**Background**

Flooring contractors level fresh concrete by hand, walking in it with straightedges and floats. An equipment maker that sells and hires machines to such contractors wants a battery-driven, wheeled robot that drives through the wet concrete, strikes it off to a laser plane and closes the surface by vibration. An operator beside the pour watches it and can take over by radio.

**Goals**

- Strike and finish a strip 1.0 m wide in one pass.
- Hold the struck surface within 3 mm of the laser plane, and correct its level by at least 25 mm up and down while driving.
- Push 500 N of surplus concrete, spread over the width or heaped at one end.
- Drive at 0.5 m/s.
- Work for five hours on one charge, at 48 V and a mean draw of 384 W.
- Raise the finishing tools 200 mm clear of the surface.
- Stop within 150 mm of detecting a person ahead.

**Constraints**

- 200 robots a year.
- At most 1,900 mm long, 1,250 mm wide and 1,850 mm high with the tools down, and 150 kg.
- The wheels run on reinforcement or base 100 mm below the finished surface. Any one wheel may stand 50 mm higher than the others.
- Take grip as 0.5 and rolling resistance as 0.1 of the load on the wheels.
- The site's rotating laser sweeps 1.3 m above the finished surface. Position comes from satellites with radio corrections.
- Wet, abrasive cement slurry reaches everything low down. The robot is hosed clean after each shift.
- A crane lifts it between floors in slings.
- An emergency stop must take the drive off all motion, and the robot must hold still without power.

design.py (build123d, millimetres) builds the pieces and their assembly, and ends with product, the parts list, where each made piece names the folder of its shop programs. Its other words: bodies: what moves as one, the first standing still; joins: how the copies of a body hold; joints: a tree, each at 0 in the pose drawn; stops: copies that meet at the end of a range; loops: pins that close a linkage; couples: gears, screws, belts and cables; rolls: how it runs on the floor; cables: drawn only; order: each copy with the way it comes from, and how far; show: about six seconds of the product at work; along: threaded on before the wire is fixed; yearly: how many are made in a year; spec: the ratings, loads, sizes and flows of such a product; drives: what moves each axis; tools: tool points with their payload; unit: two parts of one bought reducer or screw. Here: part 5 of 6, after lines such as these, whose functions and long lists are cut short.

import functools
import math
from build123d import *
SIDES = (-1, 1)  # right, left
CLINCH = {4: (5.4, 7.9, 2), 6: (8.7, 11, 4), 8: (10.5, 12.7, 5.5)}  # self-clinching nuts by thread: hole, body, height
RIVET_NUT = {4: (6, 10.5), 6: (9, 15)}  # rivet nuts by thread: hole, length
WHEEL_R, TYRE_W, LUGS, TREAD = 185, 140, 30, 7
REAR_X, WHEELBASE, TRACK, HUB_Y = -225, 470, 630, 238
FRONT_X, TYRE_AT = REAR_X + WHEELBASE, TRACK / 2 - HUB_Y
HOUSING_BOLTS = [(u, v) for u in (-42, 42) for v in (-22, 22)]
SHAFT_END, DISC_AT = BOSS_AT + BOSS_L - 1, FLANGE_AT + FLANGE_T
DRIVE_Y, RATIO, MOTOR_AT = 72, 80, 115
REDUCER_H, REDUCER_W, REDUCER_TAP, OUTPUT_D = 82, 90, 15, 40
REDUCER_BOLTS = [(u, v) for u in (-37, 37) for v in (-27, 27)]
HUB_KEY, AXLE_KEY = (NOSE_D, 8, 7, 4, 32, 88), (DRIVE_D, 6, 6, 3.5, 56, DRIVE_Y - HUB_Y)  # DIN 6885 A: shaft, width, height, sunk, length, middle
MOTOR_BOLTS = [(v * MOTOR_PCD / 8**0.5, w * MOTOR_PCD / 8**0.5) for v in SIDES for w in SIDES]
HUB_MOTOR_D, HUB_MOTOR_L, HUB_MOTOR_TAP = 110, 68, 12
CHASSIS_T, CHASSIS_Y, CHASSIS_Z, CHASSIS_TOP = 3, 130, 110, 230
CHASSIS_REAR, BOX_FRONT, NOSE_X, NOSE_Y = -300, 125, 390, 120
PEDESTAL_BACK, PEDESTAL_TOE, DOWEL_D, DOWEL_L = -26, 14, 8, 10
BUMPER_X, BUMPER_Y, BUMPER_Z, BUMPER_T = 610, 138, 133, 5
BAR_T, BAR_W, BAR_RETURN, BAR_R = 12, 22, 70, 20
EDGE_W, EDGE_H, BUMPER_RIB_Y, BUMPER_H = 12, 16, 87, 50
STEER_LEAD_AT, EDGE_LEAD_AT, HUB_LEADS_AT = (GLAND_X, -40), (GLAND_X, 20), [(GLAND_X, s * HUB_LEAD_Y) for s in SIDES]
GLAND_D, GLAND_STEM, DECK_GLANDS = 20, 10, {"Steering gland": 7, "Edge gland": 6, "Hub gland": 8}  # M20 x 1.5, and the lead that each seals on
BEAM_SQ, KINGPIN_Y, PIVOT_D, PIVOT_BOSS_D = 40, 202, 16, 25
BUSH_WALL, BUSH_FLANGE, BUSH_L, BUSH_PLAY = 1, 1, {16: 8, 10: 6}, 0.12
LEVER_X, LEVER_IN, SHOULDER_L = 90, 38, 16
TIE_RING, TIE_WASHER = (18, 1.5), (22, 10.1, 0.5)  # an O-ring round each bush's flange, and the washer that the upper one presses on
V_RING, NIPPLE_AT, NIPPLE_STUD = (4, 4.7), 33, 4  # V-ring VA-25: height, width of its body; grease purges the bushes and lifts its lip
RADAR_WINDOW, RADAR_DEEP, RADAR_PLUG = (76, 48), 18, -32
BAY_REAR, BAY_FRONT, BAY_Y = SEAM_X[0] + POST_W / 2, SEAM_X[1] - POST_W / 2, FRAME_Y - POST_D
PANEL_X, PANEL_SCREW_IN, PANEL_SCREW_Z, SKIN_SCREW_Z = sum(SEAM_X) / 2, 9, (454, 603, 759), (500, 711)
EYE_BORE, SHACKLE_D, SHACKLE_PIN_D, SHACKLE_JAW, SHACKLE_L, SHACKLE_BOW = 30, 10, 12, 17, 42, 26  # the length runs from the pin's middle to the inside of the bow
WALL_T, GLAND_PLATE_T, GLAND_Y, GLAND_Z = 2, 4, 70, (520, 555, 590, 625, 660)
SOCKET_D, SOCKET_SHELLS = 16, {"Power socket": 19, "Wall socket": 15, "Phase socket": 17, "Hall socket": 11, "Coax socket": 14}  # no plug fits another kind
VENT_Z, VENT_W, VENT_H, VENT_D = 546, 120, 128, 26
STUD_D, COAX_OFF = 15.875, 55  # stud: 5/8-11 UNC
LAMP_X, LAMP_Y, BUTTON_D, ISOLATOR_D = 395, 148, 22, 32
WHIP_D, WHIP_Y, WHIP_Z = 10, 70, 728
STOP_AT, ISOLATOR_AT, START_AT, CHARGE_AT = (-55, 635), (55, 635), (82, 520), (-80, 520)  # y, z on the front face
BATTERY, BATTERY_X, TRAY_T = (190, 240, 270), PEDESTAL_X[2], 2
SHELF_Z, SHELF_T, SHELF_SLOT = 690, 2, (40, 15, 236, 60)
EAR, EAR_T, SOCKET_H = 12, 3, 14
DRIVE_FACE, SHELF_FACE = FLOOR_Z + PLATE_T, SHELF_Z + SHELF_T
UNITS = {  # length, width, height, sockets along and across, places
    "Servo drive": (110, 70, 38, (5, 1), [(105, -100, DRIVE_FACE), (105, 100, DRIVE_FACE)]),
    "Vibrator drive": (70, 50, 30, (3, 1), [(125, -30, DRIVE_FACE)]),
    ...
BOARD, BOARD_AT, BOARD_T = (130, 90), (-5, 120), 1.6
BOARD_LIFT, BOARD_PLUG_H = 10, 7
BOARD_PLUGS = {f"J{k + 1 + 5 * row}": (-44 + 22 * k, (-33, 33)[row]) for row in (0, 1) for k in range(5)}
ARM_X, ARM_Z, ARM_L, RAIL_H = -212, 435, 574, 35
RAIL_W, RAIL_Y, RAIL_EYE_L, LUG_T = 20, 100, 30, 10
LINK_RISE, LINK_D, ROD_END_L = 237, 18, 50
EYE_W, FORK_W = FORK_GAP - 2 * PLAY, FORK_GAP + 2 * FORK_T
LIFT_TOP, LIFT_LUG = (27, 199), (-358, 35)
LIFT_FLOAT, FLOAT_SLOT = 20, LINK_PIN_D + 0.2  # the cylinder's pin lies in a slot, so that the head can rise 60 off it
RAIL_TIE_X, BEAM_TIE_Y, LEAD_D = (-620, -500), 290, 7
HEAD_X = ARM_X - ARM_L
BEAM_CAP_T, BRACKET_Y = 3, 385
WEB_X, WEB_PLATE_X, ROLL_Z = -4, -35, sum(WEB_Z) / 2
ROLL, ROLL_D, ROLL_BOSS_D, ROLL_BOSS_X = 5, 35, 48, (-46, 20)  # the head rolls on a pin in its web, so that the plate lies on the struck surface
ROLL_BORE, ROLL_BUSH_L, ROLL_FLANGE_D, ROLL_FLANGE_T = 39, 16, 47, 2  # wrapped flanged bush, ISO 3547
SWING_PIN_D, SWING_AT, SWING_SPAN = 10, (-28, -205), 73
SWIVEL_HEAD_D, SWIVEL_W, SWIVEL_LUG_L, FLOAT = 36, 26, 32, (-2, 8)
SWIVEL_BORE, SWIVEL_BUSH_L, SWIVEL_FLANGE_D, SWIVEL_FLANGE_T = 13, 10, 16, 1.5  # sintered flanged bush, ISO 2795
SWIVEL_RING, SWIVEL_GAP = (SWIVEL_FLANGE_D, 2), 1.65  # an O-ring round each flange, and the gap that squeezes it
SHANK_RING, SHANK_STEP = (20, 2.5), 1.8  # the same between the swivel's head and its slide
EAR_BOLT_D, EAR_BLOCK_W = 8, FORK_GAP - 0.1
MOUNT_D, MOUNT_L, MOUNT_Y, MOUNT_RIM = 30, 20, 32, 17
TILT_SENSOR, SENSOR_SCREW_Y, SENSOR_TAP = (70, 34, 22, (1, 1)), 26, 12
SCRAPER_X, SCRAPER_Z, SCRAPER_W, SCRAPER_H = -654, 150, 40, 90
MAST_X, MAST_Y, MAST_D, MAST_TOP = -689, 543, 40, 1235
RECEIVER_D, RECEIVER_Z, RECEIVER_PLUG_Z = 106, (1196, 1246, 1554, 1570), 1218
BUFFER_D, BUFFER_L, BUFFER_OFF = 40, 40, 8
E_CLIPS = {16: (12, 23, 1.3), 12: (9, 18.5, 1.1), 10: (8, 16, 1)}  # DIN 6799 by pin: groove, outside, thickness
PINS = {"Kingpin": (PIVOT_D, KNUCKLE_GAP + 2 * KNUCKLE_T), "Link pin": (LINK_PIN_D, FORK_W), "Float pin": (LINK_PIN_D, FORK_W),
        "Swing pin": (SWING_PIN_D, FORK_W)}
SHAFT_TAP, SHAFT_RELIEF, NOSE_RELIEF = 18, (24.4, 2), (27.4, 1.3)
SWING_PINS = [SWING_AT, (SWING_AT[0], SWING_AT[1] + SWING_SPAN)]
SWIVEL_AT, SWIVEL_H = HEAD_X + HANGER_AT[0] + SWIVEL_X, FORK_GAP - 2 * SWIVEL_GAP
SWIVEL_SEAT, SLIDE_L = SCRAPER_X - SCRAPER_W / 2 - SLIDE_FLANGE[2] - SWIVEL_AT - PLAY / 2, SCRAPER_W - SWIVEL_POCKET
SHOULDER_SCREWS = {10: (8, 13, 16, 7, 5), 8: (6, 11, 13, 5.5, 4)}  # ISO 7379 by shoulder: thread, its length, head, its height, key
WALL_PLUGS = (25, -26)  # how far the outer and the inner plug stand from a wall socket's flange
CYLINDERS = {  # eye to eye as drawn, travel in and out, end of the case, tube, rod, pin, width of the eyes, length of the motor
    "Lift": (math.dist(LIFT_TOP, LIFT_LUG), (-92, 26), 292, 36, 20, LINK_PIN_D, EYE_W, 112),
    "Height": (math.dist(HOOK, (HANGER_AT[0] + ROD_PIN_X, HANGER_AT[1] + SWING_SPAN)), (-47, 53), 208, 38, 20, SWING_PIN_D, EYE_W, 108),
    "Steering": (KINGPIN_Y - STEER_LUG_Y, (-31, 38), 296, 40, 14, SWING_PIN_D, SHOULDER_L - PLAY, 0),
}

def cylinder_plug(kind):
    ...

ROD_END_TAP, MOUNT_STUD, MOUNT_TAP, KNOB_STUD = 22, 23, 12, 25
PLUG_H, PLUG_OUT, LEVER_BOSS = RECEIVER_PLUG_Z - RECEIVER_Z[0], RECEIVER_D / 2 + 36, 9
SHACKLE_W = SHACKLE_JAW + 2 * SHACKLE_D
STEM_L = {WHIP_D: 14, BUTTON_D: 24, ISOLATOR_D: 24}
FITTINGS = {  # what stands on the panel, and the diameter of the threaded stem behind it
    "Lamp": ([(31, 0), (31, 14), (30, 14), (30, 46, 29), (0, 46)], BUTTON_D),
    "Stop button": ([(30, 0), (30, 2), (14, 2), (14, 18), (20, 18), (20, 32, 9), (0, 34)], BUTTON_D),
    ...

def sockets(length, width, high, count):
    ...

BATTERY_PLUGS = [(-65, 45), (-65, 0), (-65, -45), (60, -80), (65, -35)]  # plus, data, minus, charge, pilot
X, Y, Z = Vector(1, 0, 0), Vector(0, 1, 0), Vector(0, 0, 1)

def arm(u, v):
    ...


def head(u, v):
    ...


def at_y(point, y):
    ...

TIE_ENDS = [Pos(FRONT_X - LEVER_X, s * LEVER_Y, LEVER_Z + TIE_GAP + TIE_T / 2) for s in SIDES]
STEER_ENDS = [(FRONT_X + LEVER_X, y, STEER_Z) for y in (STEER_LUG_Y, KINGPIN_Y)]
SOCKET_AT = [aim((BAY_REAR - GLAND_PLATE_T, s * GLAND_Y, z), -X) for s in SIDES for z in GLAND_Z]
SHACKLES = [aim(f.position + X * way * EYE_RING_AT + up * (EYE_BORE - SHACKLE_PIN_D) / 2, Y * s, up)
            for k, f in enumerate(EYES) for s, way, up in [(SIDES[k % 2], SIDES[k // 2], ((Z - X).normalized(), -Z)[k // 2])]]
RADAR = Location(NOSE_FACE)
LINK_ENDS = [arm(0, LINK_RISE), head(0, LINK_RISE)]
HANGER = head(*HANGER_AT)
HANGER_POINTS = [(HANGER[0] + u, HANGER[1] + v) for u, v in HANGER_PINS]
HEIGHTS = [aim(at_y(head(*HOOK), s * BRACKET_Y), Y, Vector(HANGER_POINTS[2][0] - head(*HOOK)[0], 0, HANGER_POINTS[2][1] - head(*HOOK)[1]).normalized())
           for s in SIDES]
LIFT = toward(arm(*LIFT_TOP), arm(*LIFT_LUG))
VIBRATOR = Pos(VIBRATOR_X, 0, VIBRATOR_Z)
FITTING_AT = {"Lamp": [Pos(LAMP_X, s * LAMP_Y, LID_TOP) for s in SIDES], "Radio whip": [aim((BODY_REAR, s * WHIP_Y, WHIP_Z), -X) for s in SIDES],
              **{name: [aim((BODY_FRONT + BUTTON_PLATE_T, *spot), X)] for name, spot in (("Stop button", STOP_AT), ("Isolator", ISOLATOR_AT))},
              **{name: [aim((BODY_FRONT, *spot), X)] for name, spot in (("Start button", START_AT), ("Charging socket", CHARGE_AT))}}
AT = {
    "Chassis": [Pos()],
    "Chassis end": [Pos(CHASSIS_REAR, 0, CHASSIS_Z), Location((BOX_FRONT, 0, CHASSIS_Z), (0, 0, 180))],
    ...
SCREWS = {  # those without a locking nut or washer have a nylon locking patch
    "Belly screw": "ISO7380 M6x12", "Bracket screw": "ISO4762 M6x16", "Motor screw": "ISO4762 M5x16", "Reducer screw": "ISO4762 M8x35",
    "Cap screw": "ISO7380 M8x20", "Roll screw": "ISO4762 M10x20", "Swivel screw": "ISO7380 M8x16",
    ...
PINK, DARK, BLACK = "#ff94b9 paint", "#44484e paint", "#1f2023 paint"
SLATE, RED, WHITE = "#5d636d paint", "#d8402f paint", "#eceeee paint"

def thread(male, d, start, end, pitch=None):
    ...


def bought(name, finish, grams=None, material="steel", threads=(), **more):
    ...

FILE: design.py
def stem(name):
    d = FITTINGS[name][1]
    return [thread(True, d, (0, 0, 0), (0, 0, -13), 1.5 if d > WHIP_D else 0.75)]


def panel_nut(d):
    pitch = 1.5 if d > WHIP_D else 0.75
    return bought(f"lock nut M{d}x{pitch}", "nickel", None, "brass", [thread(False, d, (0, 0, 0), (0, 0, 5), pitch)])


REDUCER = "right-angle planetary reducer 80:1, hollow output 22 with keyway, 120 N m, IP65"
SERVO = "servo motor 48 V 400 W, 60 flange, 1.27 N m at 3000 rpm, with brake and 17-bit encoder, IP67"
HUB_MOTOR = "planetary geared wheel hub motor 48 V 200 W, 50 N m at 31 rpm, with brake, encoder, wheel bearing for 3 kN and mud seal, IP67"
VIBRATOR_UNIT, RECEIVER = "brushless vibration motor 48 V 100 W, 3000 rpm, 0.6 kN, IP65", "360 degree laser receiver 24 V 4 W, CAN"
ANTENNA, WHEEL = "satellite survey antenna, 5/8-11, TNC", "wheel 15 x 6.00-6 on a steel rim, 5 x 100"
ROD_END = "rod end ISO 12240-4, female M12, with spacers"
BUILT_IN = "with sealed, bushed eyes, brake, encoder, limit switches and CAN driver"
CYLINDER_UNITS = {"Lift": (f"electric cylinder 48 V 120 W, ball screw, 3 kN, 25 mm/s, stroke 120, IP66, load cell, {BUILT_IN}", 2300, 600),
                  "Height": (f"electric cylinder 48 V 60 W, ball screw, 800 N, 40 mm/s, stroke 100, IP66, {BUILT_IN}", 1300, 350),
                  "Steering": (f"in-line electric cylinder 48 V 80 W, roller screw, 1.5 kN, 32 mm/s, stroke 80, IP69K, rod scraper, {BUILT_IN}", 1800, 300)}
SOCKET_KINDS = {"Power socket": "M12 Y-coded, 48 V 6 A and CAN", "Wall socket": "M12 A-coded, 24 V and CAN", "Phase socket": "M12 S-coded, three phases",
                "Hall socket": "M8, six poles", "Coax socket": "TNC, 50 ohm"}
BOUGHT = {
    **{name: {"bought": standard} for name, standard in SCREWS.items()},
    **{name + " clip": {"bought": f"DIN6799 {E_CLIPS[d][0]}"} for name, (d, grip) in PINS.items()},
    **{kind + " case": bought(unit, "#c9c9c6 paint", case, "aluminium") for kind, (unit, case, rod) in CYLINDER_UNITS.items()},
    **{kind + " rod": bought(unit, "stainless steel", rod) for kind, (unit, case, rod) in CYLINDER_UNITS.items()},
    "Bearing outer ring": {"bought": "BEARING 6205"},
    "Bearing inner ring": {"bought": "BEARING 6205"},
    "Link nut": {"bought": "ISO4035 M12"},
    "Swivel washer": bought("wide washer 8.4 x 30 x 3", "stainless steel", material="stainless steel 304"),
    "Ear bolt washer": {"bought": "ISO7089 M8"},
    "Ear nut washer": {"bought": "ISO7089 M6"},
    "Arm shim": bought("shim ring DIN 988 16 x 22 x 1.5", "stainless steel", material="stainless steel 304"),
    "Dowel": bought(f"spring pin ISO 8752 {DOWEL_D} x {DOWEL_L}", "blackened steel", material="spring steel"),
    **{name: {"bought": "ISO7040 M6"} for name in ("Ear nut", "Bracket nut")},
    "Mount nut": {"bought": "ISO7040 M8"},
    "Deck nut": bought("self-clinching nut M8", "zinc steel", threads=[thread(False, 8, (0, 0, -0.9), (0, 0, CLINCH[8][2]))]),
    "Shoulder nut": {"bought": "ISO4035 M8"},
    "Stop nut": {"bought": "ISO7040 M5"},
    "Stop spacer": bought("spacer 8 x 5.3 x 20", "zinc steel"),
    "Fan nut": {"bought": "ISO10511 M4"},
    **{name: {"bought": f"CLINCH M{d}"} for name, d in (("Panel nut", 4), ("Tray nut", 4), ("Saddle nut", 4), ("Radar nut", 4), ("Belly nut", 6),
                                                        ("Strap nut", 6), ("Strip nut", 6))},
    **{name: bought(f"rivet nut M{d}, small head", "zinc steel", threads=[thread(False, d, (0, 0, -RIVET_NUT[d][1] / 2), (0, 0, -RIVET_NUT[d][1]))]) for name,
       d in (("Frame nut", 4), ("Blade nut", 6))},
    **{name: bought(f"wedge-locking washer M{d}", "zinc steel") for name, d in (("Vibrator washer", 6), ("Pan washer", 8))},
    "Swivel cap": bought("sealing end cap 42 x 7, NBR", "black rubber", 15, "rubber NBR"),
    "Lid seal": bought("self-adhesive EPDM foam seal 10 x 3", "black rubber", material="foam"),
    **{name: bought("self-adhesive EPDM foam seal 10 x 3", "black rubber", material="foam") for name in ("Bulkhead seal", "Sill seal")},
    "Hood seal": bought("self-adhesive EPDM foam seal 6 x 3", "black rubber", material="foam"),
    "Conduit seal": bought("self-adhesive EPDM foam ring 56 x 40 x 3", "black rubber", material="foam"),
    "Strap pad": bought("self-adhesive EPDM foam strip 25 x 6", "black rubber", material="foam"),
    "Bore circlip": bought("circlip DIN 472 52 x 2", "blackened steel", material="spring steel", flexible=True),
    "Shaft circlip": bought("circlip DIN 471 25 x 1.2", "blackened steel", material="spring steel", flexible=True),
    "Hub seal": bought("double lip shaft seal 32 x 52 x 7, NBR", "black rubber", 20, "rubber NBR"),
    **{name: bought(f"parallel key DIN 6885 A {key[1]} x {key[2]} x {key[4]}", "steel") for name, key in (("Hub key", HUB_KEY), ("Axle key", AXLE_KEY))},
    **{name: bought(f"flanged acetal bush {d} x {d + 2 * BUSH_WALL} x {BUSH_L[d] + BUSH_FLANGE}", "dark grey plastic", material="acetal (POM)")
       for name, d in (("Axle bush", PIVOT_D), ("Arm bush", PIVOT_D), ("Tie bush", SWING_PIN_D), ("Swing bush", SWING_PIN_D))},
    **{name: bought(f"shoulder screw ISO 7379 {d} x {length}, A2", "stainless steel", None, "stainless steel 304", [thread(True, m, (0, 0, 0), (0, 0, -stud))])
       for name, d, length in (("Shoulder screw", SWING_PIN_D, SHOULDER_L), ("Ear bolt", EAR_BOLT_D, FORK_W)) for m, stud, *_ in [SHOULDER_SCREWS[d]]},
    "Roll bush": bought(f"flanged PTFE-lined steel bush ISO 3547 {ROLL_D} x {ROLL_BORE} x {ROLL_BUSH_L}", "steel"),
    "Swivel bush": bought(f"flanged sintered bronze bush ISO 2795 {SWING_PIN_D} x {SWIVEL_BORE} x {SWIVEL_BUSH_L}", "bronze", material="sintered bronze"),
    **{name: {"bought": f"ORING {bore}x{cord}"} for name, (bore, cord) in (("Swivel seal", SWIVEL_RING), ("Shank seal", SHANK_RING), ("Tie seal", TIE_RING))},
    "Tie washer": bought("shim washer 10 x 22 x 0.5", "stainless steel", material="stainless steel 304"),
    "Pivot seal": bought("V-ring seal VA-25, NBR", "black rubber", material="rubber NBR"),
    "Grease nipple": bought("grease nipple DIN 71412 A M6, short thread", "stainless steel", material="stainless steel 303",
                            threads=[thread(True, 6, (0, 0, 0), (0, 0, -NIPPLE_STUD))]),
    "Axle plug": bought("blind grommet 6", "black rubber", material="rubber EPDM"),
    "Rod end": bought(ROD_END, "zinc steel", 95, threads=[thread(False, 12, (ROD_END_L, 0, 0), (ROD_END_L - ROD_END_TAP, 0, 0))]),
    "Rod end ball": bought(ROD_END, "steel", 35),
    "Tyre": bought(WHEEL, "#3b3a36 rubber", 2300, "rubber NR"),
    "Rim": bought(WHEEL, RED, 1100),
    "Reducer case": bought(REDUCER, BLACK, 2400, "aluminium",
                           [*(thread(False, 5, (MOTOR_AT, v, w), (MOTOR_AT - 12, v, w)) for v, w in MOTOR_BOLTS),
                            *(thread(False, 8, (u, v, REDUCER_W / 2), (u, v, REDUCER_W / 2 - REDUCER_TAP)) for u, v in REDUCER_BOLTS)]),
    "Reducer input": bought(REDUCER, "steel", 500),
    "Reducer output": bought(REDUCER, "steel", 800),
    "Travel motor": bought(SERVO, BLACK, 1400, "aluminium"),
    "Travel rotor": bought(SERVO, "steel", 500),
    "Hub motor": bought(HUB_MOTOR, "aluminium", 2000, "aluminium", [thread(False, 6, (u, v, 0), (u, v, HUB_MOTOR_TAP)) for u, v in HOUSING_BOLTS]),
    "Hub motor output": bought(HUB_MOTOR, "steel", 700, threads=[thread(False, 8, (0, 0, SHAFT_END), (0, 0, SHAFT_END - SHAFT_TAP))]),
    **{name: bought(f"sealed feed-through connector {kind}, M16 x 1.5, IP67, with its plugs", "black plastic", 35, "PA6-GF30",
                    [thread(True, SOCKET_D, (0, 0, 0), (0, 0, -9), 1.5)]) for name, kind in SOCKET_KINDS.items()},
    **{name: bought(f"split cable gland M20 x 1.5, IP67, for a {d} mm lead", "black plastic", 15, "PA6", [thread(True, GLAND_D, (0, 0, 0), (0, 0, -GLAND_STEM), 1.5)])
       for name, d in DECK_GLANDS.items()},
    "Socket nut": panel_nut(SOCKET_D),
    "Gland nut": panel_nut(GLAND_D),
    "Safety radar": bought("safety radar sensor 24 V 3 W, 60 GHz, 140 degree field, two safe outputs, IP67, with panel gasket", "#26282c plastic", 250, "PBT-GF30"),
    "Safety edge": bought("self-adhesive safety edge switch 16 x 12, 24 V, two channels, IP67", "black rubber", 90, "rubber EPDM"),
    "Wide grommet": bought("grommet 30 x 24", "black rubber", material="rubber EPDM"),
    "Battery": bought("lithium battery 48 V 40 Ah, cased, with two handles, its own 80 A fuse, protection board, charge port with pilot input, thermistor and CAN",
                      "#27354d paint", 18000, "aluminium"),
    "Servo drive": bought("two-channel servo drive 48 V, 15 A, 45 A peak, CAN, with brake outputs and safe torque off", BLACK, 520, "aluminium"),
    "Vibrator drive": bought("brushless motor drive 48 V, 5 A, CAN", BLACK, 200, "aluminium"),
    "Main fuse": bought("fuse holder with a 60 A main fuse and a 5 A logic fuse", "black plastic", 120, "PBT-GF30"),
    "Charge fuse": bought("fuse holder with a 20 A charge fuse", "black plastic", 90, "PBT-GF30"),
    "Power bus": bought("fused distribution block 48 V, 80 A, with CAN hub", "#8a8f94 plastic", 300, "PBT-GF30"),
    "Contactor": bought("contactor 48 V 100 A with pre-charge and mirror contact, coil 24 V 2 W", "black plastic", 400, "PBT-GF30"),
    "Converter": bought("DC-DC converter 48 V to 24 V, 100 W", "aluminium", 280, "aluminium"),
    "Computer": bought("fanless control computer 24 V 15 W, CAN", SLATE, 800, "aluminium"),
    "Satellite receiver": bought("dual-antenna RTK satellite receiver 24 V 3 W", "#2b5c9a paint", 180, "aluminium"),
    "Radio": bought("radio receiver for remote control and corrections, 24 V 3 W, with stop, reset and hold-to-run contacts", "#d9a520 plastic", 160, "ABS"),
    "Safety relay": bought("programmable two-channel safety relay 24 V 2 W, six inputs, four outputs", "#e3c21b plastic", 170, "PC"),
    "Tilt sensor": bought("two-axis tilt sensor 24 V 1 W, CAN, IP67", "aluminium", 110, "aluminium",
                          [thread(False, 4, (s * SENSOR_SCREW_Y, 0, 0), (s * SENSOR_SCREW_Y, 0, SENSOR_TAP)) for s in SIDES]),
    "Standoff": {"bought": f"STANDOFF M3x{SHELF_T + BOARD_LIFT}"},
    "Fan": bought("fan 80 x 80 x 25, 24 V 2 W, IP55", "black plastic", 85, "PBT-GF30"),
    "Fan filter": bought("filter guard for the 80 size, IP55, with gasket and pleated mat", "black plastic", 35, "ABS"),
    "Lifting eye": bought("swivelling eye bolt M12, 0.5 t at any angle of pull", "#e8a33a paint", 180, threads=[thread(True, 12, (0, 0, 0), (0, 0, -20.5))]),
    "Shackle": bought("bow shackle 10, 1 t", "zinc steel", threads=[thread(False, SHACKLE_PIN_D, (0, 0, -SHACKLE_JAW / 2), (0, 0, -SHACKLE_W / 2))]),
    "Shackle pin": bought("screw pin of a bow shackle 10", "zinc steel", threads=[thread(True, SHACKLE_PIN_D, (0, 0, -SHACKLE_JAW / 2 + 2), (0, 0, -SHACKLE_W / 2))]),
    "Lamp": bought("LED dome lamp 24 V 2 W", "#9fe6c6 plastic", 70, "PC", stem("Lamp")),
    "Stop button": bought("emergency stop button 22 mm, two break contacts", "#d1241c plastic", 70, "PC", stem("Stop button")),
    "Start button": bought("push button switch 22 mm", "stainless steel", 35, "steel", stem("Start button")),
    "Isolator": bought("battery isolator switch 48 V 100 A", "#e3c21b plastic", 130, "PA6-GF30", stem("Isolator")),
    "Charging socket": bought("charging socket 58 V 20 A, IP67, with panel gasket, pilot contact, interlock contact and cap", "#b9bcbf plastic", 70, "PA6-GF30", stem("Charging socket")),
    "Radio whip": bought("whip antenna with bulkhead socket", "black plastic", 20, "ABS", stem("Radio whip")),
    "Button nut": panel_nut(BUTTON_D),
    "Isolator nut": panel_nut(ISOLATOR_D),
    "Whip nut": panel_nut(WHIP_D),
    "Antenna base": bought(ANTENNA, DARK, 330, "aluminium", [thread(False, STUD_D, (0, 0, 0), (0, 0, 22), 25.4 / 11)]),
    "Antenna dome": bought(ANTENNA, "white plastic", 120, "ASA"),
    **{name: bought("cable tie 4.8 x 200", "black plastic", material="PA6", flexible=True) for name in ("Rail tie", "Beam tie")},
    "Cable saddle": bought("cable saddle 8 mm", "stainless steel"),
    "Star knob": bought(f"star knob DIN 6336 32 with stud M6 x {KNOB_STUD}", "black plastic", 20, "PA6", [thread(True, 6, (0, 0, 0), (0, 0, -KNOB_STUD))]),
    "Receiver base": bought(RECEIVER, WHITE, 650, "aluminium", [thread(False, 8, (-RECEIVER_D / 2 - LEVER_BOSS, 0, PLUG_H), (-MAST_D / 2, 0, PLUG_H))]),
    "Receiver cells": bought(RECEIVER, "black plastic", 350, "FR4"),
    "Receiver window": bought(RECEIVER, "#9c0f1a plastic", 450, "PC"),
    "Receiver cap": bought(RECEIVER, WHITE, 150, "aluminium"),
    "Clamp lever": bought("clamping lever with stud M8 x 54", "black plastic", 70, "zinc", [thread(True, 8, (0, 0, 54), (0, 0, 0))]),
    "Vibrator body": bought(VIBRATOR_UNIT, "#ef7a45 paint", 950, "aluminium"),
    "Vibrator cap": bought(VIBRATOR_UNIT, "aluminium", 45, "aluminium"),
    "Vibrator rotor": bought(VIBRATOR_UNIT, "steel", 900),
    "Pan mount": bought("bonded rubber mount 40 x 40, 40 Shore A, M8 stud and tapped hole", "black rubber", 88, "rubber NR",
                        [thread(True, 8, (0, 0, 0), (0, 0, -MOUNT_STUD)), thread(False, 8, (0, 0, BUFFER_L), (0, 0, BUFFER_L - MOUNT_TAP))]),
    "Bracket mount": bought("bonded rubber mount 30 x 20, 70 Shore A, two M8 studs", "black rubber", 46, "rubber NR",
                            [thread(True, 8, (0, 0, 0), (0, 0, -MOUNT_STUD)), thread(True, 8, (0, 0, MOUNT_L), (0, 0, MOUNT_L + MOUNT_STUD))]),
}


def c(name, *numbers):
    """The names of a piece's copies: all, or those numbered."""
    return [f"{name}-{k}" for k in numbers or range(1, len(AT[name]) + 1)]


def every(*names):
    return [copy for name in names for copy in c(name)]


def share(k, of, *names):
    """The k-th of so many equal shares of each piece's copies, counted from 0."""
    return [copy for name in names for n in [len(AT[name]) // of] for copy in c(name)[k * n:(k + 1) * n]]


# What moves
HAND = ("right", "left")
HUB_TURNING = ("Hub key", "Wheel hub", "Hub cap", "Cap screw", "Rim", "Tyre", "Wheel bolt")
AXLE_TURNING = ("Bearing inner ring", "Inner spacer", "Shaft circlip", "Axle shaft", "Axle key", "Reducer output")
# The four soft pan mounts isolate the vibrator; the eight hard bracket mounts hold the plate's pitch.
# The plate's own frequencies lie under 28 Hz and the rails' over 60 Hz, clear of the vibrator's 50 Hz.
PLATE = ("Pan", "Pan end", "Pan rib", "Vibrator pad", "Vibrator body", "Vibrator cap", "Vibrator washer", "Vibrator screw", "Plate rail", "Rail cap",
         "Pan mount", "Pan washer", "Pan bolt", "Gusset", "Gusset plate", "Bracket mount", "Mount nut", "Ear plate", "Ear block",
         "Trailing strip", "Strip nut", "Strip screw")
pinned = lambda name, *numbers: c(name, *numbers) + c(name + " clip", *numbers)
shouldered = lambda *numbers: c("Shoulder screw", *numbers) + c("Shoulder nut", *numbers)
bodies = {
    "frame": c("Chassis"),
    "front axle": every("Axle beam", "Axle cap", "Axle plug", "Pivot boss", "Steering lug", "Axle bush", "Pivot seal", "Grease nipple") + shouldered(3),
    "tie rod": every("Tie rod", "Tie bush", "Tie seal"),
    "steering case": c("Steering case"),
    "steering rod": c("Steering rod"),
    "arm": every("Arm rail", "Arm eye", "Arm cross", "Arm plate", "Lift lug", "Arm shaft", "Arm shim", "Shaft set screw", "Lift stop", "Stop screw",
                 "Stop spacer", "Stop nut", "Cable saddle", "Saddle nut", "Saddle screw", "Rail tie"),
    "float pin": pinned("Float pin"),
    "lift case": c("Lift case"),
    "lift rod": c("Lift rod"),
    "upper link": every("Upper link", "Link stud", "Link nut", "Rod end"),
    "yoke": every("Head lug", "Yoke beam", "Roll pin", "Roll cap", "Roll screw") + c("Arm bush", 3, 4),
    "head": every("Crossbeam", "Beam cap", "Right leg", "Left leg", "Frame web", "Web plate", "Roll boss", "Roll bush", "Side plate", "Bracket web", "Tilt sensor",
                  "Sensor screw", "Ear bolt", "Ear bolt washer", "Ear nut washer", "Ear nut", "Beam tie", *PLATE)
    + c("Rod end ball", 2) + pinned("Link pin", 3) + pinned("Swing pin", 1, 2, 3, 7, 8, 9),
    "scraper": every("Scraper beam", "Swivel boss", "Swivel cap", "Fixed slide", "Blade", "Blade nut", "Blade screw", "Scraper wing", "Mast holder", "Mast foot",
                     "Mast saddle", "Mast cap", "Star knob", "Mast", "Receiver base", "Receiver cells", "Receiver window", "Receiver cap", "Clamp lever"),
    "float slide": c("Float slide"),
    "vibrator": c("Vibrator rotor"),
    **{f"shackle {k + 1}": share(k, 4, "Shackle", "Shackle pin") for k in range(4)},
}
for k, hand in enumerate(HAND):
    bodies |= {
        f"{hand} rear wheel": share(k, 4, *HUB_TURNING) + share(k, 2, *AXLE_TURNING),
        f"{hand} rotor": share(k, 2, "Travel rotor", "Reducer input"),
        f"{hand} knuckle": c(f"{hand.title()} knuckle") + pinned("Kingpin", k + 2)
        + share(k, 2, "Hub motor", "Housing screw", "Tie washer") + (shouldered(1), shouldered(2, 4) + c("Steering lever"))[k],
        f"{hand} front wheel": share(k + 2, 4, *HUB_TURNING) + share(k, 2, "Hub motor output"),
        f"{hand} lower link": share(2 * k, 4, "Swing link", "Swing bush"),
        f"{hand} upper link": share(2 * k + 1, 4, "Swing link", "Swing bush"),
        f"{hand} hanger": share(k, 2, "Hanger cheek", "Swivel lug") + pinned("Swing pin", *(6 * k + n for n in (4, 5, 6)), 13 + k),
        f"{hand} swivel": share(k, 2, "Swivel", "Swivel bush", "Swivel seal", "Shank seal", "Swivel washer", "Swivel screw"),
        f"{hand} height case": share(k, 2, "Height case"),
        f"{hand} height rod": share(k, 2, "Height rod"),
    }


def joint(name, on_body, moves, at, axis, travel=None, kind="hinge", **more):
    return {"name": name, "type": kind, "on": on_body, "moves": moves, "at": list(at), "axis": list(axis),
            **({"range": list(travel)} if travel else {}), **more}


def loop(a, b, at, axis, **more):
    return {"between": [a, b], "at": list(at), "axis": list(axis), **more}


def way_of(place, axis=Z):
    return (place * Pos(axis)).position - place.position


ROCK = round(math.degrees(math.asin((CHASSIS_TOP - CHASSIS_T - WHEEL_R) / math.hypot(NOSE_Y, BEAM_SQ / 2)) - math.atan2(BEAM_SQ / 2, NOSE_Y)), 1)
joints = [
    joint("axle rock", "frame", "front axle", (FRONT_X, 0, WHEEL_R), X, (-ROCK, ROCK), holds_by="load"),
    *(joint(f"{hand} kingpin", "front axle", f"{hand} knuckle", (FRONT_X, s * KINGPIN_Y, WHEEL_R), Z) for s, hand in zip(SIDES, HAND)),
    joint("tie rod pin", "left knuckle", "tie rod", TIE_ENDS[1].position, Z),
    joint("steering eye", "front axle", "steering case", STEER_ENDS[0], Z),
    joint("steering", "steering case", "steering rod", STEER_ENDS[1], Y, CYLINDERS["Steering"][1], "slide"),
    joint("arm pivot", "frame", "arm", (ARM_X, 0, ARM_Z), Y),
    joint("head pitch", "arm", "yoke", (HEAD_X, 0, ARM_Z), Y),
    joint("head roll", "yoke", "head", at_y(head(sum(ROLL_BOSS_X) / 2, ROLL_Z), 0), X, (-ROLL, ROLL), holds_by="load"),
    joint("upper link pin", "frame", "upper link", at_y(LINK_ENDS[0], 0), Y, kind="ball"),
    joint("lift eye", "frame", "lift case", LIFT.position, Y),
    joint("lift", "lift case", "lift rod", at_y(arm(*LIFT_LUG), 0), way_of(LIFT, X), CYLINDERS["Lift"][1], "slide", after={"lift float.slide": 0}),
    joint("lift float", "arm", "float pin", at_y(arm(*LIFT_LUG), 0), -X, (0, LIFT_FLOAT), "turn-slide", about=list(Y), holds_by="load"),
    *(joint(f"shackle {k + 1}", "frame", f"shackle {k + 1}", at.position, Y, slack=True) for k, at in enumerate(SHACKLES)),
    joint("vibrator", "head", "vibrator", VIBRATOR.position, Y),
]
loops = [
    loop("tie rod", "right knuckle", TIE_ENDS[0].position, Z),
    loop("steering rod", "left knuckle", STEER_ENDS[1], Z),
    loop("upper link", "head", at_y(LINK_ENDS[1], 0), Y, type="ball"),
    loop("lift rod", "float pin", at_y(arm(*LIFT_LUG), 0), Y),
]
for k, (s, hand) in enumerate(zip(SIDES, HAND)):
    y = s * BRACKET_Y
    joints += [
        joint(f"{hand} rear wheel", "frame", f"{hand} rear wheel", (REAR_X, s * TRACK / 2, WHEEL_R), Y),
        joint(f"{hand} rotor", "frame", f"{hand} rotor", (REAR_X + MOTOR_AT, s * DRIVE_Y, WHEEL_R), X),
        joint(f"{hand} front wheel", f"{hand} knuckle", f"{hand} front wheel", (FRONT_X, s * TRACK / 2, WHEEL_R), Y),
        joint(f"{hand} lower link", "head", f"{hand} lower link", at_y(head(*SWING_PINS[0]), y), -Y),
        joint(f"{hand} upper link", "head", f"{hand} upper link", at_y(head(*SWING_PINS[1]), y), -Y),
        joint(f"{hand} hanger", f"{hand} lower link", f"{hand} hanger", at_y(HANGER, y), -Y),
        joint(f"{hand} swivel", f"{hand} hanger", f"{hand} swivel", (SWIVEL_AT, y, SCRAPER_Z), Z),
        joint(f"{hand} height eye", "head", f"{hand} height case", HEIGHTS[k].position, Y),
        joint(f"{hand} height", f"{hand} height case", f"{hand} height rod", at_y(HANGER_POINTS[2], y), way_of(HEIGHTS[k], X), CYLINDERS["Height"][1], "slide"),
    ]
    loops += [loop(f"{hand} upper link", f"{hand} hanger", at_y(HANGER_POINTS[1], y), Y),
              loop(f"{hand} height rod", f"{hand} hanger", at_y(HANGER_POINTS[2], y), Y)]
joints += [joint("cross tilt", "right swivel", "scraper", (SCRAPER_X, -BRACKET_Y, SCRAPER_Z), X),
           joint("float", "scraper", "float slide", (SCRAPER_X, BRACKET_Y, SCRAPER_Z), Y, FLOAT, "slide")]
loops += [loop("float slide", "left swivel", (SCRAPER_X - SCRAPER_W / 2 + x, BRACKET_Y, SCRAPER_Z), X) for x in (0, SLIDE_L - 1)]  # both ends of its bore


# What holds
def to_one(how, one, many):
    return [[copy, one, how] for copy in many]


def in_turn(how, few, many):
    """Each of the few is joined to its share of the many."""
    return [[copy, few[k * len(few) // len(many)], how] for k, copy in enumerate(many)]


def frame_tube(point):
    """The post or rail of the cabinet's side that a point lies on."""
    hand = 1 + (point.Y > 0)
    if BAY_REAR < point.X < BAY_FRONT:
        return f"{'Top' if point.Z > VENT_Z else 'Bottom'} rail-{hand}"
    return f"Post-{hand + 2 * (point.X > PANEL_X)}"


joins = [
    # MIG welds in steel, TIG welds in aluminium
    *to_one("weld", "Chassis-1", every("Chassis end", "Pedestal", "Conduit", "Axle plate", "Belly rail", "Axle hanger", "Nose rib")),
    *to_one("weld", "Chassis end-1", c("Axle plate")),
    *to_one("weld", "Pedestal-3", c("Nose rib")),
    *to_one("weld", "Front bracket-1", every("Front bar", "Front rib")),
    *to_one("weld", "Front bar-1", c("Front rib")),
    *to_one("weld", "Axle beam-1", every("Pivot boss", "Steering lug", "Axle cap")),
    *to_one("weld", "Left knuckle-1", c("Steering lever")),
    *to_one("weld", "Deck-1", every("Tub", "Tub nose", "Spine", "Arm lug", "Bulkhead")),
    *(j for k in (1, 2) for j in to_one("weld", f"Sill-{k}", every("Tub", "Tub nose") + c("Post", k, k + 2) + c("Bottom rail", k))),
    *(j for k in (0, 1) for j in to_one("weld", f"Top rail-{k + 1}", c("Post", k + 1, k + 3))),
    *in_turn("weld", c("Cross rail"), c("Post")),
    *in_turn("weld", c("Cross rail"), c("Eye boss")),
    *to_one("weld", "Spine-1", every("Tower cheek", "Lug brace") + c("Cross rail", 1)),
    *in_turn("weld", c("Arm lug"), c("Lug brace")),
    *to_one("weld", "Bulkhead-1", every("Gland plate", "Arm lug", "Spine", "Tub", "Sill", "Bottom rail", "Top rail") + c("Post", 1, 2)),
    *(j for k in (1, 2) for j in to_one("weld", f"Arm rail-{k}", c("Arm eye", k, k + 2) + every("Arm cross", "Arm plate"))),
    *to_one("weld", "Arm cross-1", c("Lift lug")),
    *to_one("weld", "Upper link-1", c("Link stud")),
    *to_one("weld", "Crossbeam-1", every("Beam cap", "Right leg", "Left leg", "Side plate")),
    *to_one("weld", "Frame web-1", every("Right leg", "Left leg", "Web plate", "Roll boss")),
    *to_one("weld", "Web plate-1", every("Right leg", "Left leg", "Roll boss")),
    *to_one("weld", "Yoke beam-1", every("Head lug", "Roll pin")),
    *in_turn("weld", c("Bracket web"), c("Side plate")),
    *(j for k in (0, 1) for lug in share(k, 2, "Swivel lug") for j in to_one("weld", lug, share(k, 2, "Hanger cheek"))),
    *to_one("weld", "Scraper beam-1", every("Scraper wing", "Swivel boss")),
    *(j for name in ("Scraper wing", "Mast foot", "Mast saddle") for j in in_turn("weld", c("Mast holder"), c(name))),
    *to_one("weld", "Pan-1", every("Pan end", "Pan rib")),
    *to_one("weld", "Vibrator pad-1", c("Pan rib")),
    *(j for name in ("Rail cap", "Gusset", "Gusset plate") for j in in_turn("weld", c("Plate rail"), c(name))),
    *in_turn("weld", c("Gusset"), c("Gusset plate")),
    *in_turn("weld", c("Ear plate"), c("Ear block")),
    *in_turn("press", c("Swivel boss"), c("Swivel cap")),
    *in_turn("press", c("Axle housing"), c("Hub seal")),
    *in_turn("press", c("Axle shaft"), c("Bearing inner ring")),
    *in_turn("snap", c("Axle housing"), c("Bore circlip")),
    *in_turn("snap", c("Axle shaft"), c("Shaft circlip")),
    *(j for name in ("Axle bush", "Pivot seal") for j in in_turn("press", c("Pivot boss"), c(name))),
    *to_one("snap", "Axle beam-1", c("Axle plug")),
    *in_turn("press", every("Arm lug", "Head lug"), c("Arm bush")),
    *to_one("press", "Roll boss-1", c("Roll bush")),
    *to_one("press", "Tie rod-1", c("Tie bush")),
    *in_turn("press", c("Swing link"), c("Swing bush")),
    *in_turn("press", c("Swivel"), c("Swivel bush")),
    # The knurled neck of a pin is pressed into the plate under its head
    *in_turn("press", ["Axle hanger-2", "Right knuckle-1", "Left knuckle-1"], c("Kingpin")),
    *in_turn("press", ["Tower cheek-1", "Tower cheek-1", "Right leg-1"], c("Link pin")),
    *in_turn("press", ["Side plate-1", "Hanger cheek-1", "Side plate-4", "Hanger cheek-4"], c("Swing pin")[:12]),
    *in_turn("press", c("Swivel lug", 2, 4), c("Swing pin", 13, 14)),
    *(j for name in PINS for j in in_turn("snap", c(name), c(name + " clip"))),
    *to_one("snap", "Chassis-1", c("Wide grommet", 1, 2)),
    *to_one("snap", "Deck-1", c("Wide grommet", 3)),
    *to_one("press", "Tub nose-1", c("Radar nut")),
    *in_turn("press", c("Side panel"), c("Panel nut")),
    *to_one("press", "Control tray-1", every("Tray nut", "Standoff")),
    *in_turn("press", c("Chassis end"), c("Belly nut")),
    *in_turn("press", c("Pedestal"), c("Deck nut")),
    *in_turn("press", c("Pedestal", 2, 3), c("Dowel")),
    *to_one("press", "Deck-1", c("Strap nut")),
    *to_one("press", "Arm plate-1", c("Saddle nut")),
    *to_one("press", "Pan-1", c("Strip nut")),
    # Rivet nuts are set from one side with a pulling tool
    *([nut, frame_tube(at.position), "crimp"] for nut, at in zip(c("Frame nut"), AT["Frame nut"])),
    *to_one("crimp", "Scraper beam-1", c("Blade nut")),
    # The axle housings' flanges are bonded tight with flange sealant, round pilot and screws
    *to_one("glue", "Chassis-1", c("Axle housing")),
    *to_one("glue", "Lid-1", every("Lid seal", "Bulkhead seal")),
    *to_one("glue", "Deck-1", c("Conduit seal")),
    *to_one("glue", "Belly plate-1", c("Belly gasket")),
    *in_turn("glue", c("Top rail"), c("Side gasket")),
    *to_one("glue", "Front bar-1", c("Safety edge")),
    *to_one("glue", "Battery strap-1", c("Strap pad")),
    *to_one("glue", "Front skin-1", c("Sill seal")),
    *in_turn("glue", c("Side panel"), c("Hood seal")),
    *in_turn("tie", c("Arm rail"), c("Rail tie")),
    *to_one("tie", "Crossbeam-1", c("Beam tie")),
]


# The order of assembly
def place_of(copy):
    name, k = copy.rsplit("-", 1)
    return AT[name][int(k) - 1]


def put(copies, way=None, travel=None, **more):
    """One step; a group's name stands for the group."""
    return [{"put": [f"@{copies}"] if isinstance(copies, str) else copies,
             **({"from": [round(v, 4) for v in way], "travel": travel or 700} if way else {}), **more}]

def fit(copies, axis=Z, travel=55):
    """Copies that come in along an axis of their own; those that share a direction go in one step."""
    steps = {}
    for copy in copies:
        steps.setdefault(tuple(round(v, 4) + 0.0 for v in way_of(place_of(copy), axis)), []).append(copy)
    return [step for way, together in steps.items() for step in put(together, way, travel)]


def each(copies, *ways):
    return [step for k, copy in enumerate(copies) for step in put([copy], ways[k % len(ways)])]


def group(name, *steps):
    return [{"group": name, "steps": [step for some in steps for step in some]}]


def pin_in(name, *numbers):
    return fit(c(name, *numbers), Z, PINS[name][1] + 10) + fit(c(name + " clip", *numbers), -X, 18)


OUT = (-Y, Y)


def hub(k):
    """Bearings and circlip go onto the shaft on the bench. The set is pushed in from outboard, and comes out that way once seal and bore circlip are off."""
    mine, out = lambda *names: share(k, 2, *names), OUT[k]
    bearing = lambda n: put([mine("Bearing outer ring")[n], mine("Bearing inner ring")[n]], -out)
    return [*group(f"shaft {k + 1}", put(mine("Axle shaft")), bearing(1), put(mine("Bearing spacer", "Inner spacer"), -out), bearing(0),
                   put(mine("Shaft circlip"), -out), put(mine("Axle key"), X)),
            *group(f"hub {k + 1}", put(mine("Axle housing")), put(f"shaft {k + 1}", out), put(mine("Bore circlip"), out), put(mine("Hub seal"), out),
                   put(c("Hub key", k + 1), X))]


def wheel_hub(k):
    return [step for name in ("Wheel hub", "Hub cap", "Cap screw") for step in fit(share(k, 4, name))]


def hub_in(k):
    """The wheel hub follows the housing's screws, which its flange would cover."""
    return [*put(f"hub {k + 1}", OUT[k]), *fit(share(k, 2, "Reducer screw")), *wheel_hub(k)]


def front_drive(k):
    """The gearmotor is screwed on from inside the knuckle's fork, before the knuckle goes onto the beam."""
    mine = lambda *names: share(k, 2, *names)
    return [*put(mine("Hub motor", "Hub motor output"), OUT[k]), *fit(mine("Housing screw")), *put(c("Hub key", k + 3), X), *wheel_hub(k + 2)]


def drive(k):
    mine = lambda *names: share(k, 2, *names)
    return group(f"{HAND[k]} drive", put(mine("Reducer case", "Reducer input", "Reducer output")), put(mine("Travel motor", "Travel rotor"), X),
                 fit(mine("Motor screw")))


def head_side(k):
    """Links, hanger and height cylinder of one side."""
    mine, hand = lambda *names: share(k, 2, *names), HAND[k]
    links = [group(f"{hand} link {n + 1}", put(share(2 * k + n, 4, "Swing link")), fit(share(2 * k + n, 4, "Swing bush"))) for n in (0, 1)]
    return [*links[0], *links[1],
            *group(f"{hand} swivel", put(mine("Swivel")), fit(mine("Swivel bush")), fit(mine("Swivel seal")), fit(mine("Shank seal"), Z, 70)),
            *group(f"{hand} hanger", put(mine("Hanger cheek")[:1]), put(mine("Swivel lug"), Y), put(mine("Hanger cheek")[1:], Y), put(f"{hand} swivel", X),
                   pin_in("Swing pin", 13 + k)),
            *put(f"{hand} link 1", X), *put(f"{hand} link 2", X), *pin_in("Swing pin", 6 * k + 1, 6 * k + 2), *put(f"{hand} hanger", X),
            *pin_in("Swing pin", 6 * k + 4, 6 * k + 5),
            *put(mine("Height case", "Height rod"), X), *pin_in("Swing pin", 6 * k + 3, 6 * k + 6)]


def plate_rail(k):
    mine = lambda *names: share(k, 2, *names)
    return [*group(f"{HAND[k]} ear", put(mine("Ear plate")), put(mine("Ear block"), X)),
            *group(f"{HAND[k]} rail", put(mine("Plate rail")), fit(mine("Rail cap")), put(mine("Gusset plate"), Z), put(mine("Gusset"), Z),
                   fit(mine("Pan mount")), put(mine("Bracket mount"), X),
                   put(f"{HAND[k]} ear", X), fit(share(k, 4, "Mount nut") + share(k + 2, 4, "Mount nut")))]


def side_panel(k):
    mine = lambda *names: share(k, 2, *names)
    return group(f"{HAND[k]} panel", put(mine("Side panel")),
                 *(fit(mine(name)) for name in ("Panel nut", "Fan", "Fan filter", "Fan screw", "Fan nut", "Hood seal", "Vent hood", "Vent screw")))


order = [
    *(step for k in (0, 1) for step in group(f"chassis end {k + 1}", put(share(k, 2, "Chassis end")), fit(share(k, 2, "Belly nut")))),
    *put(c("Chassis")), *put(c("Axle plate"), -Z), *put("chassis end 1", -Z), *put("chassis end 2", -Z), *put(every("Belly rail", "Axle hanger"), -Z),
    *put(c("Nose rib"), Z), *put(c("Pedestal", 3), -X), *put(c("Pedestal", 1, 2) + c("Conduit"), Z), *fit(c("Dowel")), *put(c("Wide grommet", 1, 2), -Z),
    *(step for k, s in enumerate(SIDES) for step in put(c("Deck nut")[k::2], path=[[0, 0, -15], [0, 60 * s, 0]])),
    *(step for k, s in enumerate(SIDES) for step in drive(k) + hub(k) + put(f"{HAND[k]} drive", path=[[0, -11 * s, 0], [0, 0, -200]]) + hub_in(k)),
    *group("belly plate", put(c("Belly plate")), put(c("Belly gasket"), Z)), *put("belly plate", -Z), *fit(c("Belly screw")),
    *group("front bracket", put(c("Front bracket")), put(c("Front bar"), Z), put(c("Front rib"), Z), put(c("Safety edge"), X)),
    *put("front bracket", X), *fit(c("Bracket screw")), *fit(c("Bracket nut"), Z, 20),
    *group("tie rod", put(c("Tie rod")), fit(c("Tie bush")), fit(c("Tie seal"))),
    *group("right knuckle", put(c("Right knuckle")), front_drive(0)),
    *group("left knuckle", put(c("Left knuckle")), put(c("Steering lever"), X), front_drive(1)),
    *group("front axle", put(c("Axle beam")), fit(c("Pivot boss"), Z, 120), put(c("Steering lug"), -Z), fit(c("Axle cap")), fit(c("Axle plug")),
           fit(c("Axle bush")), fit(c("Pivot seal")), fit(c("Grease nipple"), Z, 25),
           put("right knuckle", -Y), put("left knuckle", Y), pin_in("Kingpin", 2, 3),
           put("tie rod", Z), fit(c("Tie washer")), fit(c("Shoulder screw", 1, 2)), fit(c("Shoulder nut", 1, 2))),
    *put("front axle", -Z), *pin_in("Kingpin", 1),
    *put(every("Steering case", "Steering rod"), path=[[0, 30, 0], [0, 0, -200]]), *fit(c("Shoulder screw", 3, 4)), *fit(c("Shoulder nut", 3, 4)),
    *group("bulkhead", put(c("Bulkhead")), put(c("Gland plate"), -X)), *group("tub nose", put(c("Tub nose")), fit(c("Radar nut"))),
    *group("body frame", put(c("Deck")), fit(c("Strap nut")), put(c("Spine"), Z), each(c("Tower cheek"), *OUT), each(c("Lug brace"), *OUT),
           put(c("Arm lug"), Z), put("bulkhead", X), put(c("Tub"), -X), put("tub nose", X), each(c("Sill"), *OUT),
           put(c("Post"), Z), each(c("Bottom rail"), *OUT), each(c("Top rail"), *OUT), put(c("Cross rail"), Z), fit(c("Eye boss")), fit(c("Frame nut")),
           put(c("Conduit seal"), -Z), fit(every(*SOCKET_SHELLS)[:len(SOCKET_AT)]), put(c("Wide grommet", 3), Z),
           put(every(*DECK_GLANDS), path=[[0, 0, 60], [-100, 0, 0], [0, 0, 600]]), fit(c("Gland nut")),
           fit(c("Safety radar")), fit(c("Radar screw")), fit(c("Arm bush", 1, 2))),
    *put("body frame", Z), *put(c("Drive plate"), Z), *put(c("Battery tray"), Z), *put(c("Deck screw", 1, 2), path=[[0, 0, 120], [-200, 0, 0]]),
    *fit(c("Deck screw", 3, 4) + c("Plate screw")),
    *put(every(*(name for name, unit in UNITS.items() if unit[4][0][2] == DRIVE_FACE)), Z), *fit(c("Drive screw")),
    *put(c("Battery pad"), Z), *put(c("Battery"), Z), *group("battery strap", put(c("Battery strap")), put(c("Strap pad"), -Z)), *put("battery strap", Z),
    *fit(c("Strap screw")),
    *group("control tray", put(c("Control tray")), fit(c("Tray nut")), fit(c("Standoff"), -Z),
           put(every(*(name for name, unit in UNITS.items() if unit[4][0][2] == SHELF_FACE)), Z), fit(c("Unit screw")), put(c("IO board"), Z),
           fit(c("Board screw"))),
    *put("control tray", Z), *fit(c("Tray screw")),
    *group("arm plate", put(c("Arm plate")), fit(c("Saddle nut"))),
    *group("arm", put(c("Arm cross", 1)), put(c("Lift lug"), Z), each(c("Arm rail"), *OUT), put(c("Arm cross", 2), Z), put("arm plate", Z),
           fit(c("Arm eye"), -X), each(c("Lift stop"), *OUT), fit(c("Stop screw")), fit(c("Stop spacer")), fit(c("Stop nut")),
           put(c("Cable saddle"), Z), fit(c("Saddle screw"))),
    *put("arm", -X), *put(c("Arm shim", 1, 2), -Z, 30), *fit(c("Arm shaft", 1), Z, 240), *fit(c("Shaft set screw", 1, 2)),
    *put(every("Lift case", "Lift rod"), Vector(-1, 0, 0)), *pin_in("Link pin", 1), *pin_in("Float pin"),
    *group("yoke", put(c("Yoke beam")), each(c("Head lug"), *OUT), put(c("Roll pin"), -X), fit(c("Arm bush", 3, 4))),
    *put("yoke", -X), *put(c("Arm shim", 3, 4), -X), *fit(c("Arm shaft", 2), Z, 250), *fit(c("Shaft set screw", 3, 4)),
    *group("web", put(c("Frame web")), put(c("Web plate"), -X), put(c("Roll boss"), -X)),
    *group("head frame", put(c("Crossbeam")), put(c("Right leg"), -Y), put("web", Y), put(c("Left leg"), Y),
           each(c("Side plate", 2, 3), *OUT), each(c("Bracket web"), *OUT), each(c("Side plate", 1, 4), *OUT), fit(c("Beam cap")),
           fit(c("Roll bush")), put(c("Tilt sensor"), -X), fit(c("Sensor screw")), head_side(0), head_side(1)),
    *put("head frame", -X), *fit(c("Roll cap")), *fit(c("Roll screw")),
    *group("upper link", put(c("Upper link")), fit(c("Link stud")), fit(c("Link nut"), -Z), fit(every("Rod end", "Rod end ball"), -X)), *put("upper link", Z),
    *pin_in("Link pin", 2, 3),
    *group("scraper", put(c("Scraper beam")), put(c("Swivel boss"), X), each(c("Scraper wing"), *OUT), each(c("Mast holder"), *OUT), each(c("Mast foot"), *OUT),
           put(c("Mast saddle"), Z), fit(c("Blade nut")), put(every("Fixed slide", "Float slide"), -X)),
    *put("scraper", path=[[125, 0, 0], [0, -1200, 0]]), *fit(c("Swivel washer")), *fit(c("Swivel screw")), *fit(c("Swivel cap"), -Z),
    *put(c("Blade"), path=[[60, 0, 0], [0, -1200, 0]]), *fit(c("Blade screw")),
    *plate_rail(0), *plate_rail(1),
    *group("plate", put(c("Pan")), fit(c("Strip nut")), put(c("Pan rib"), Z), put(c("Vibrator pad"), Z), each(c("Pan end"), *OUT),
           put(every("Vibrator body", "Vibrator rotor", "Vibrator cap"), Z), fit(c("Vibrator washer")), fit(c("Vibrator screw")),
           put("right rail", Z), put("left rail", Z), put(c("Trailing strip"), -X), fit(c("Strip screw")), fit(c("Pan washer")), fit(c("Pan bolt"))),
    *put("plate", -X), *(step for name in ("Ear bolt washer", "Ear bolt", "Ear nut washer", "Ear nut") for step in fit(c(name), Z, 65)),
    *put(c("Mast"), Z), *each(c("Mast cap"), *OUT), *fit(c("Star knob")),
    *(step for k in (0, 1) for step in put(share(k, 2, "Receiver base", "Receiver cells", "Receiver window", "Receiver cap"), Z)), *fit(c("Clamp lever")),
    *put(every("Rail tie", "Beam tie"), in_place="tied"),
    *each(c("Side gasket"), *OUT),
    *group("rear skin", put(c("Rear skin")), fit(c("Radio whip")), fit(c("Whip nut"))), *put("rear skin", path=[[-80, 0, 0], [0, 0, 450]]),
    *group("front skin", put(c("Front skin")), put(c("Sill seal"), -X), fit(c("Button plate")), fit(every("Stop button", "Start button", "Isolator", "Charging socket")),
           fit(c("Button nut", 3, 4) + c("Isolator nut"))), *put("front skin", X),
    *fit(c("Skin screw")), *fit(c("Lifting eye")),
    *(step for k in (0, 1) for step in side_panel(k) + put(f"{HAND[k]} panel", OUT[k])), *fit(c("Panel screw")),
    *group("lid", put(c("Lid")), fit(c("Coax socket", 3, 4) + every("Lamp", "Antenna post")), fit(c("Button nut", 1, 2) + every("Socket nut", "Post plate")),
           fit(c("Post screw")), put(every("Lid seal", "Bulkhead seal"), -Z), *(put(share(k, 2, "Antenna base", "Antenna dome"), Z) for k in (0, 1))),
    *put("lid", Z), *fit(c("Lid screw")), *fit(c("Shackle"), X), *fit(c("Shackle pin")),
    *(step for k in range(4) for step in put(share(k, 4, "Rim", "Tyre"), OUT[k % 2])), *fit(c("Wheel bolt")),
]


# 48 V rail: battery (40 Ah, with its own 80 A fuse) > isolator > 60 A fuse > contactor > bus, in 10 mm2. The bus feeds, each by a fused 48 V + CAN lead:
#   2 two-channel servo drives, one a side (15 A, 45 A peak a channel). Each runs a rear motor (10 A, 24 A peak; one lead for phases and brake, one for
#   the encoder) and a front hub motor (5 A, 10 A peak; one screened, flexing lead for phases in 1 mm2, brake and encoder);
#   the vibrator drive (3 A; phase lead and Hall lead), and the steering, lift and 2 height cylinders (5 A peak each; driver, brake and encoder built in).
# 24 V rail: 5 A fuse > converter (4 A) > IO board J1. J2 computer (0.7 A), which feeds the satellite receiver and the radio (0.15 A each) and
#   reads battery and bus over CAN; J3, J4 laser receivers (0.2 A each, CAN); J5 tilt sensor (CAN); J6 safety relay; J7, J8 lamps and J9, J10 fans (0.1 A each, switched).
# Stop: the stop button, the radar in the tub's nose, the safety edge on the front bar, the radio's stop contacts and the charging socket's interlock contact
#   each open the safety relay. It drops the contactor, whose mirror contact it watches, and takes the torque off both servo drives by a lead of their own;
#   all brakes then close. The radar (0.13 A, from the relay) watches 1,000 ahead and 1,200 wide, over both wheel tracks; a stop from 0.5 m/s takes 90 with
#   its 0.1 s of delay. The edge only backs it up. After radar or edge the radio resets the relay, after the stop button only the start button does.
#   Reverse is by the radio's hold-to-run contact alone, at 0.15 m/s.
# Plate: the lift follows its load cell and keeps 50 N of the head on the slab, so that the rest stays on the wheels.
#   Before the head is lifted clear, the height cylinders draw the blade fully up.
# Traction: all four wheels are driven, each at the speed that the steering angle gives it. The drives limit wheel slip, and hold the rear wheels' torque
#   together under 150 N m, so that the steered wheels stay down.
# Charging: socket (20 A) > 20 A fuse > the battery's charge port. The pilot contact has a lead of its own to the battery: the charger's 12 V on it
#   wakes the protection board and closes the port, with the isolator off or the pack flat.
# Leads from head, arm, masts, whips and antennas plug into sealed sockets in bulkhead and lid; each voltage and signal has a coding of its own.
#   Four leads pass the deck in split glands. On the IO board J1 is a VH plug and J6 a PH plug, so that neither fits an XH port.
# The right fan blows in and the left one out. Lamps, fans and antennas have slack, so that lid and panels come away far enough to unplug them.
def lead(d, *way, finish="black rubber", sweep=4):
    """A cable round corners, bent to sweep diameters where there is room. A body's name says what the corners after it ride on."""
    body, corners = "frame", []
    for item in way:
        body, corners = (item, corners) if isinstance(item, str) else (body, corners + [(body, Vector(item))])
    legs = [b - a for (_, a), (_, b) in zip(corners, corners[1:])]
    turns = [0, *(math.tan(math.radians(a.get_angle(b)) / 2) for a, b in zip(legs, legs[1:])), 0]
    room = [0.96 * leg.length / (a + b) for leg, a, b in zip(legs, turns, turns[1:])]
    through = [(*corners[0], legs[0])]
    for (body, p), a, b, turn, *fits in zip(corners[1:], legs, legs[1:], turns[1:], room, room[1:]):
        run = turn * min(sweep * d, *fits)
        through += [(body, p - a.normalized() * run, a), (body, p + b.normalized() * run, b)]
    through.append((*corners[-1], legs[-1]))
    return {"d": d, "finish": finish, "through": [[body, [round(v, 2) for v in p], [round(v, 4) for v in along.normalized()]] for body, p, along in through]}


def spot(place, *local):
    return (place * Pos(*local)).position


def socket(name, k, copy=0):
    """The top of a unit's k-th plug."""
    unit = UNITS.get(name, TILT_SENSOR)
    return spot(AT[name][copy], *sockets(*unit[:4])[k], unit[2] + SOCKET_H)


def over(plug, z):
    """Along the level z to an upright plug, and down into it."""
    return [(plug.X, plug.Y, z), plug]


def hop(a, b, z, *by):
    """From plug to plug on the level z."""
    return [*over(a, z)[::-1], *((x, y, z) for x, y in by), *over(b, z)]


def climb(x, lane, low, high, plug):
    """Up through the slot of the control tray."""
    y = SHELF_SLOT[1] + 18 * lane
    return [(x, y, low), (x, y, high), *over(plug, high)]


def through_wall(d, s, k, outside, inside, straight=28, **more):
    """The leads on both sides of the bulkhead's k-th socket."""
    outer, inner = (spot(SOCKET_AT[SIDES.index(s) * len(GLAND_Z) + k], 0, 0, z) for z in WALL_PLUGS)
    return [lead(d, *outside, outer - X * straight, outer, **more), lead(d, inner, inner + X * 26, *inside)]


def behind(name, k=0, off=0):
    """The terminals at the end of a fitting's stem."""
    return spot(FITTING_AT[name][k], off, 0, -STEM_L[FITTINGS[name][1]])


def under_arm(s, k, off, tied=False):
    """Through the ties of a rail, in a loop of slack or on through the front tie, and up to the level of the k-th wall socket."""
    y, z, rise = s * (RAIL_Y + off), ARM_Z - (RAIL_H + LEAD_D) / 2, ARM_X - 24 - 12 * k
    loop = [(rise, y, z), "frame", (rise, s * 56, z - 25)] if tied else [(RAIL_TIE_X[1] + 30, y, z), "frame", (-370, y - 20 * s, 335 - 8 * k), (rise, s * 56, 360 - 8 * k)]
    return ["arm", (RAIL_TIE_X[0] - 30, y, z), *loop, (rise, s * 56, GLAND_Z[k])]


PLUS, MINUS = "#c0281e rubber", "#27354d rubber"
CELL = [spot(AT["Battery"][0], *p, BATTERY[2] + SOCKET_H) for p in BATTERY_PLUGS]
BUS = [socket("Power bus", k) for k in range(12)]
PLUG = {name: spot(AT["IO board"][0], *p, BOARD_T + BOARD_PLUG_H) for name, p in BOARD_PLUGS.items()}
COMPUTER, RADIO = ([socket(name, k) for k in range(math.prod(UNITS[name][3]))] for name in ("Computer", "Radio"))
RELAY = {name: socket("Safety relay", k) for name, k in dict(right=0, contactor=1, left=3, board=4, radio=5, stop=7, charger=8, radar=9, edge=10, start=11).items()}
AISLE_X, STEER_PLUG, TILT_PLUG = 400, spot(AT["Steering case"][0], *cylinder_plug("Steering")), socket("Tilt sensor", 0)
EDGE_END = spot(AT["Safety edge"][0], 8 - BAR_RETURN, BUMPER_Y + EDGE_W / 2, 0)
LIFT_PLUG, CORD_D, SLEEVE_D, SLING_D = cylinder_plug("Lift"), 8, 40, 18
cables = [
    lead(7, *over(CELL[0], ISOLATOR_AT[1])[::-1], behind("Isolator", off=-10), finish=PLUS),
    lead(7, behind("Isolator", off=10), (190, 65, ISOLATOR_AT[1]), *over(socket("Main fuse", 2), ISOLATOR_AT[1]), finish=PLUS),
    lead(7, *hop(socket("Main fuse", 1), socket("Contactor", 2), 425), finish=PLUS),
    lead(7, *hop(socket("Contactor", 0), BUS[6], 420), finish=PLUS),
    lead(7, *hop(CELL[2], BUS[5], 640), finish=MINUS),
    lead(7, behind("Charging socket"), (AISLE_X, *CHARGE_AT), (AISLE_X, CHARGE_AT[0], 712), (215, 60, 712), (215, 60, 770), *over(socket("Charge fuse", 1), 770)),
    lead(7, *over(socket("Charge fuse", 0), 790)[::-1], (200, 40, 790), (200, 40, 665), *over(CELL[3], 665)),
    lead(4, behind("Charging socket", off=-10), (AISLE_X + 12, CHARGE_AT[0] - 10, CHARGE_AT[1]), (AISLE_X + 12, CHARGE_AT[0] - 10, 724), (240, 165, 724),
         (240, 165, 786), *over(RELAY["charger"], 786)),
    lead(4, behind("Charging socket", off=10), (AISLE_X - 10, CHARGE_AT[0] + 10, CHARGE_AT[1]), (AISLE_X - 10, CHARGE_AT[0] + 10, 650), *over(CELL[4], 650)),
    lead(4, spot(RADAR, 0, 0, RADAR_PLUG), spot(RADAR, 0, 0, RADAR_PLUG - 16), (AISLE_X - 8, 0, 670), (250, 140, 670), (250, 140, 798), *over(RELAY["radar"], 798)),
    lead(DECK_GLANDS["Edge gland"], EDGE_END, EDGE_END - X * 35, (450, 90, 185), (*EDGE_LEAD_AT, 200), (*EDGE_LEAD_AT, 690), (225, 152, 690), (225, 152, 774), *over(RELAY["edge"], 774)),
    lead(4, *hop(socket("Main fuse", 0), socket("Converter", 2), 385), finish=PLUS),
    lead(4, *hop(BUS[1], socket("Converter", 1), 385), finish=MINUS),
    lead(5, *over(socket("Converter", 0), 480)[::-1], *climb(-64, 1, 480, 745, PLUG["J1"])),
    lead(4, *hop(CELL[1], COMPUTER[4], 790)),
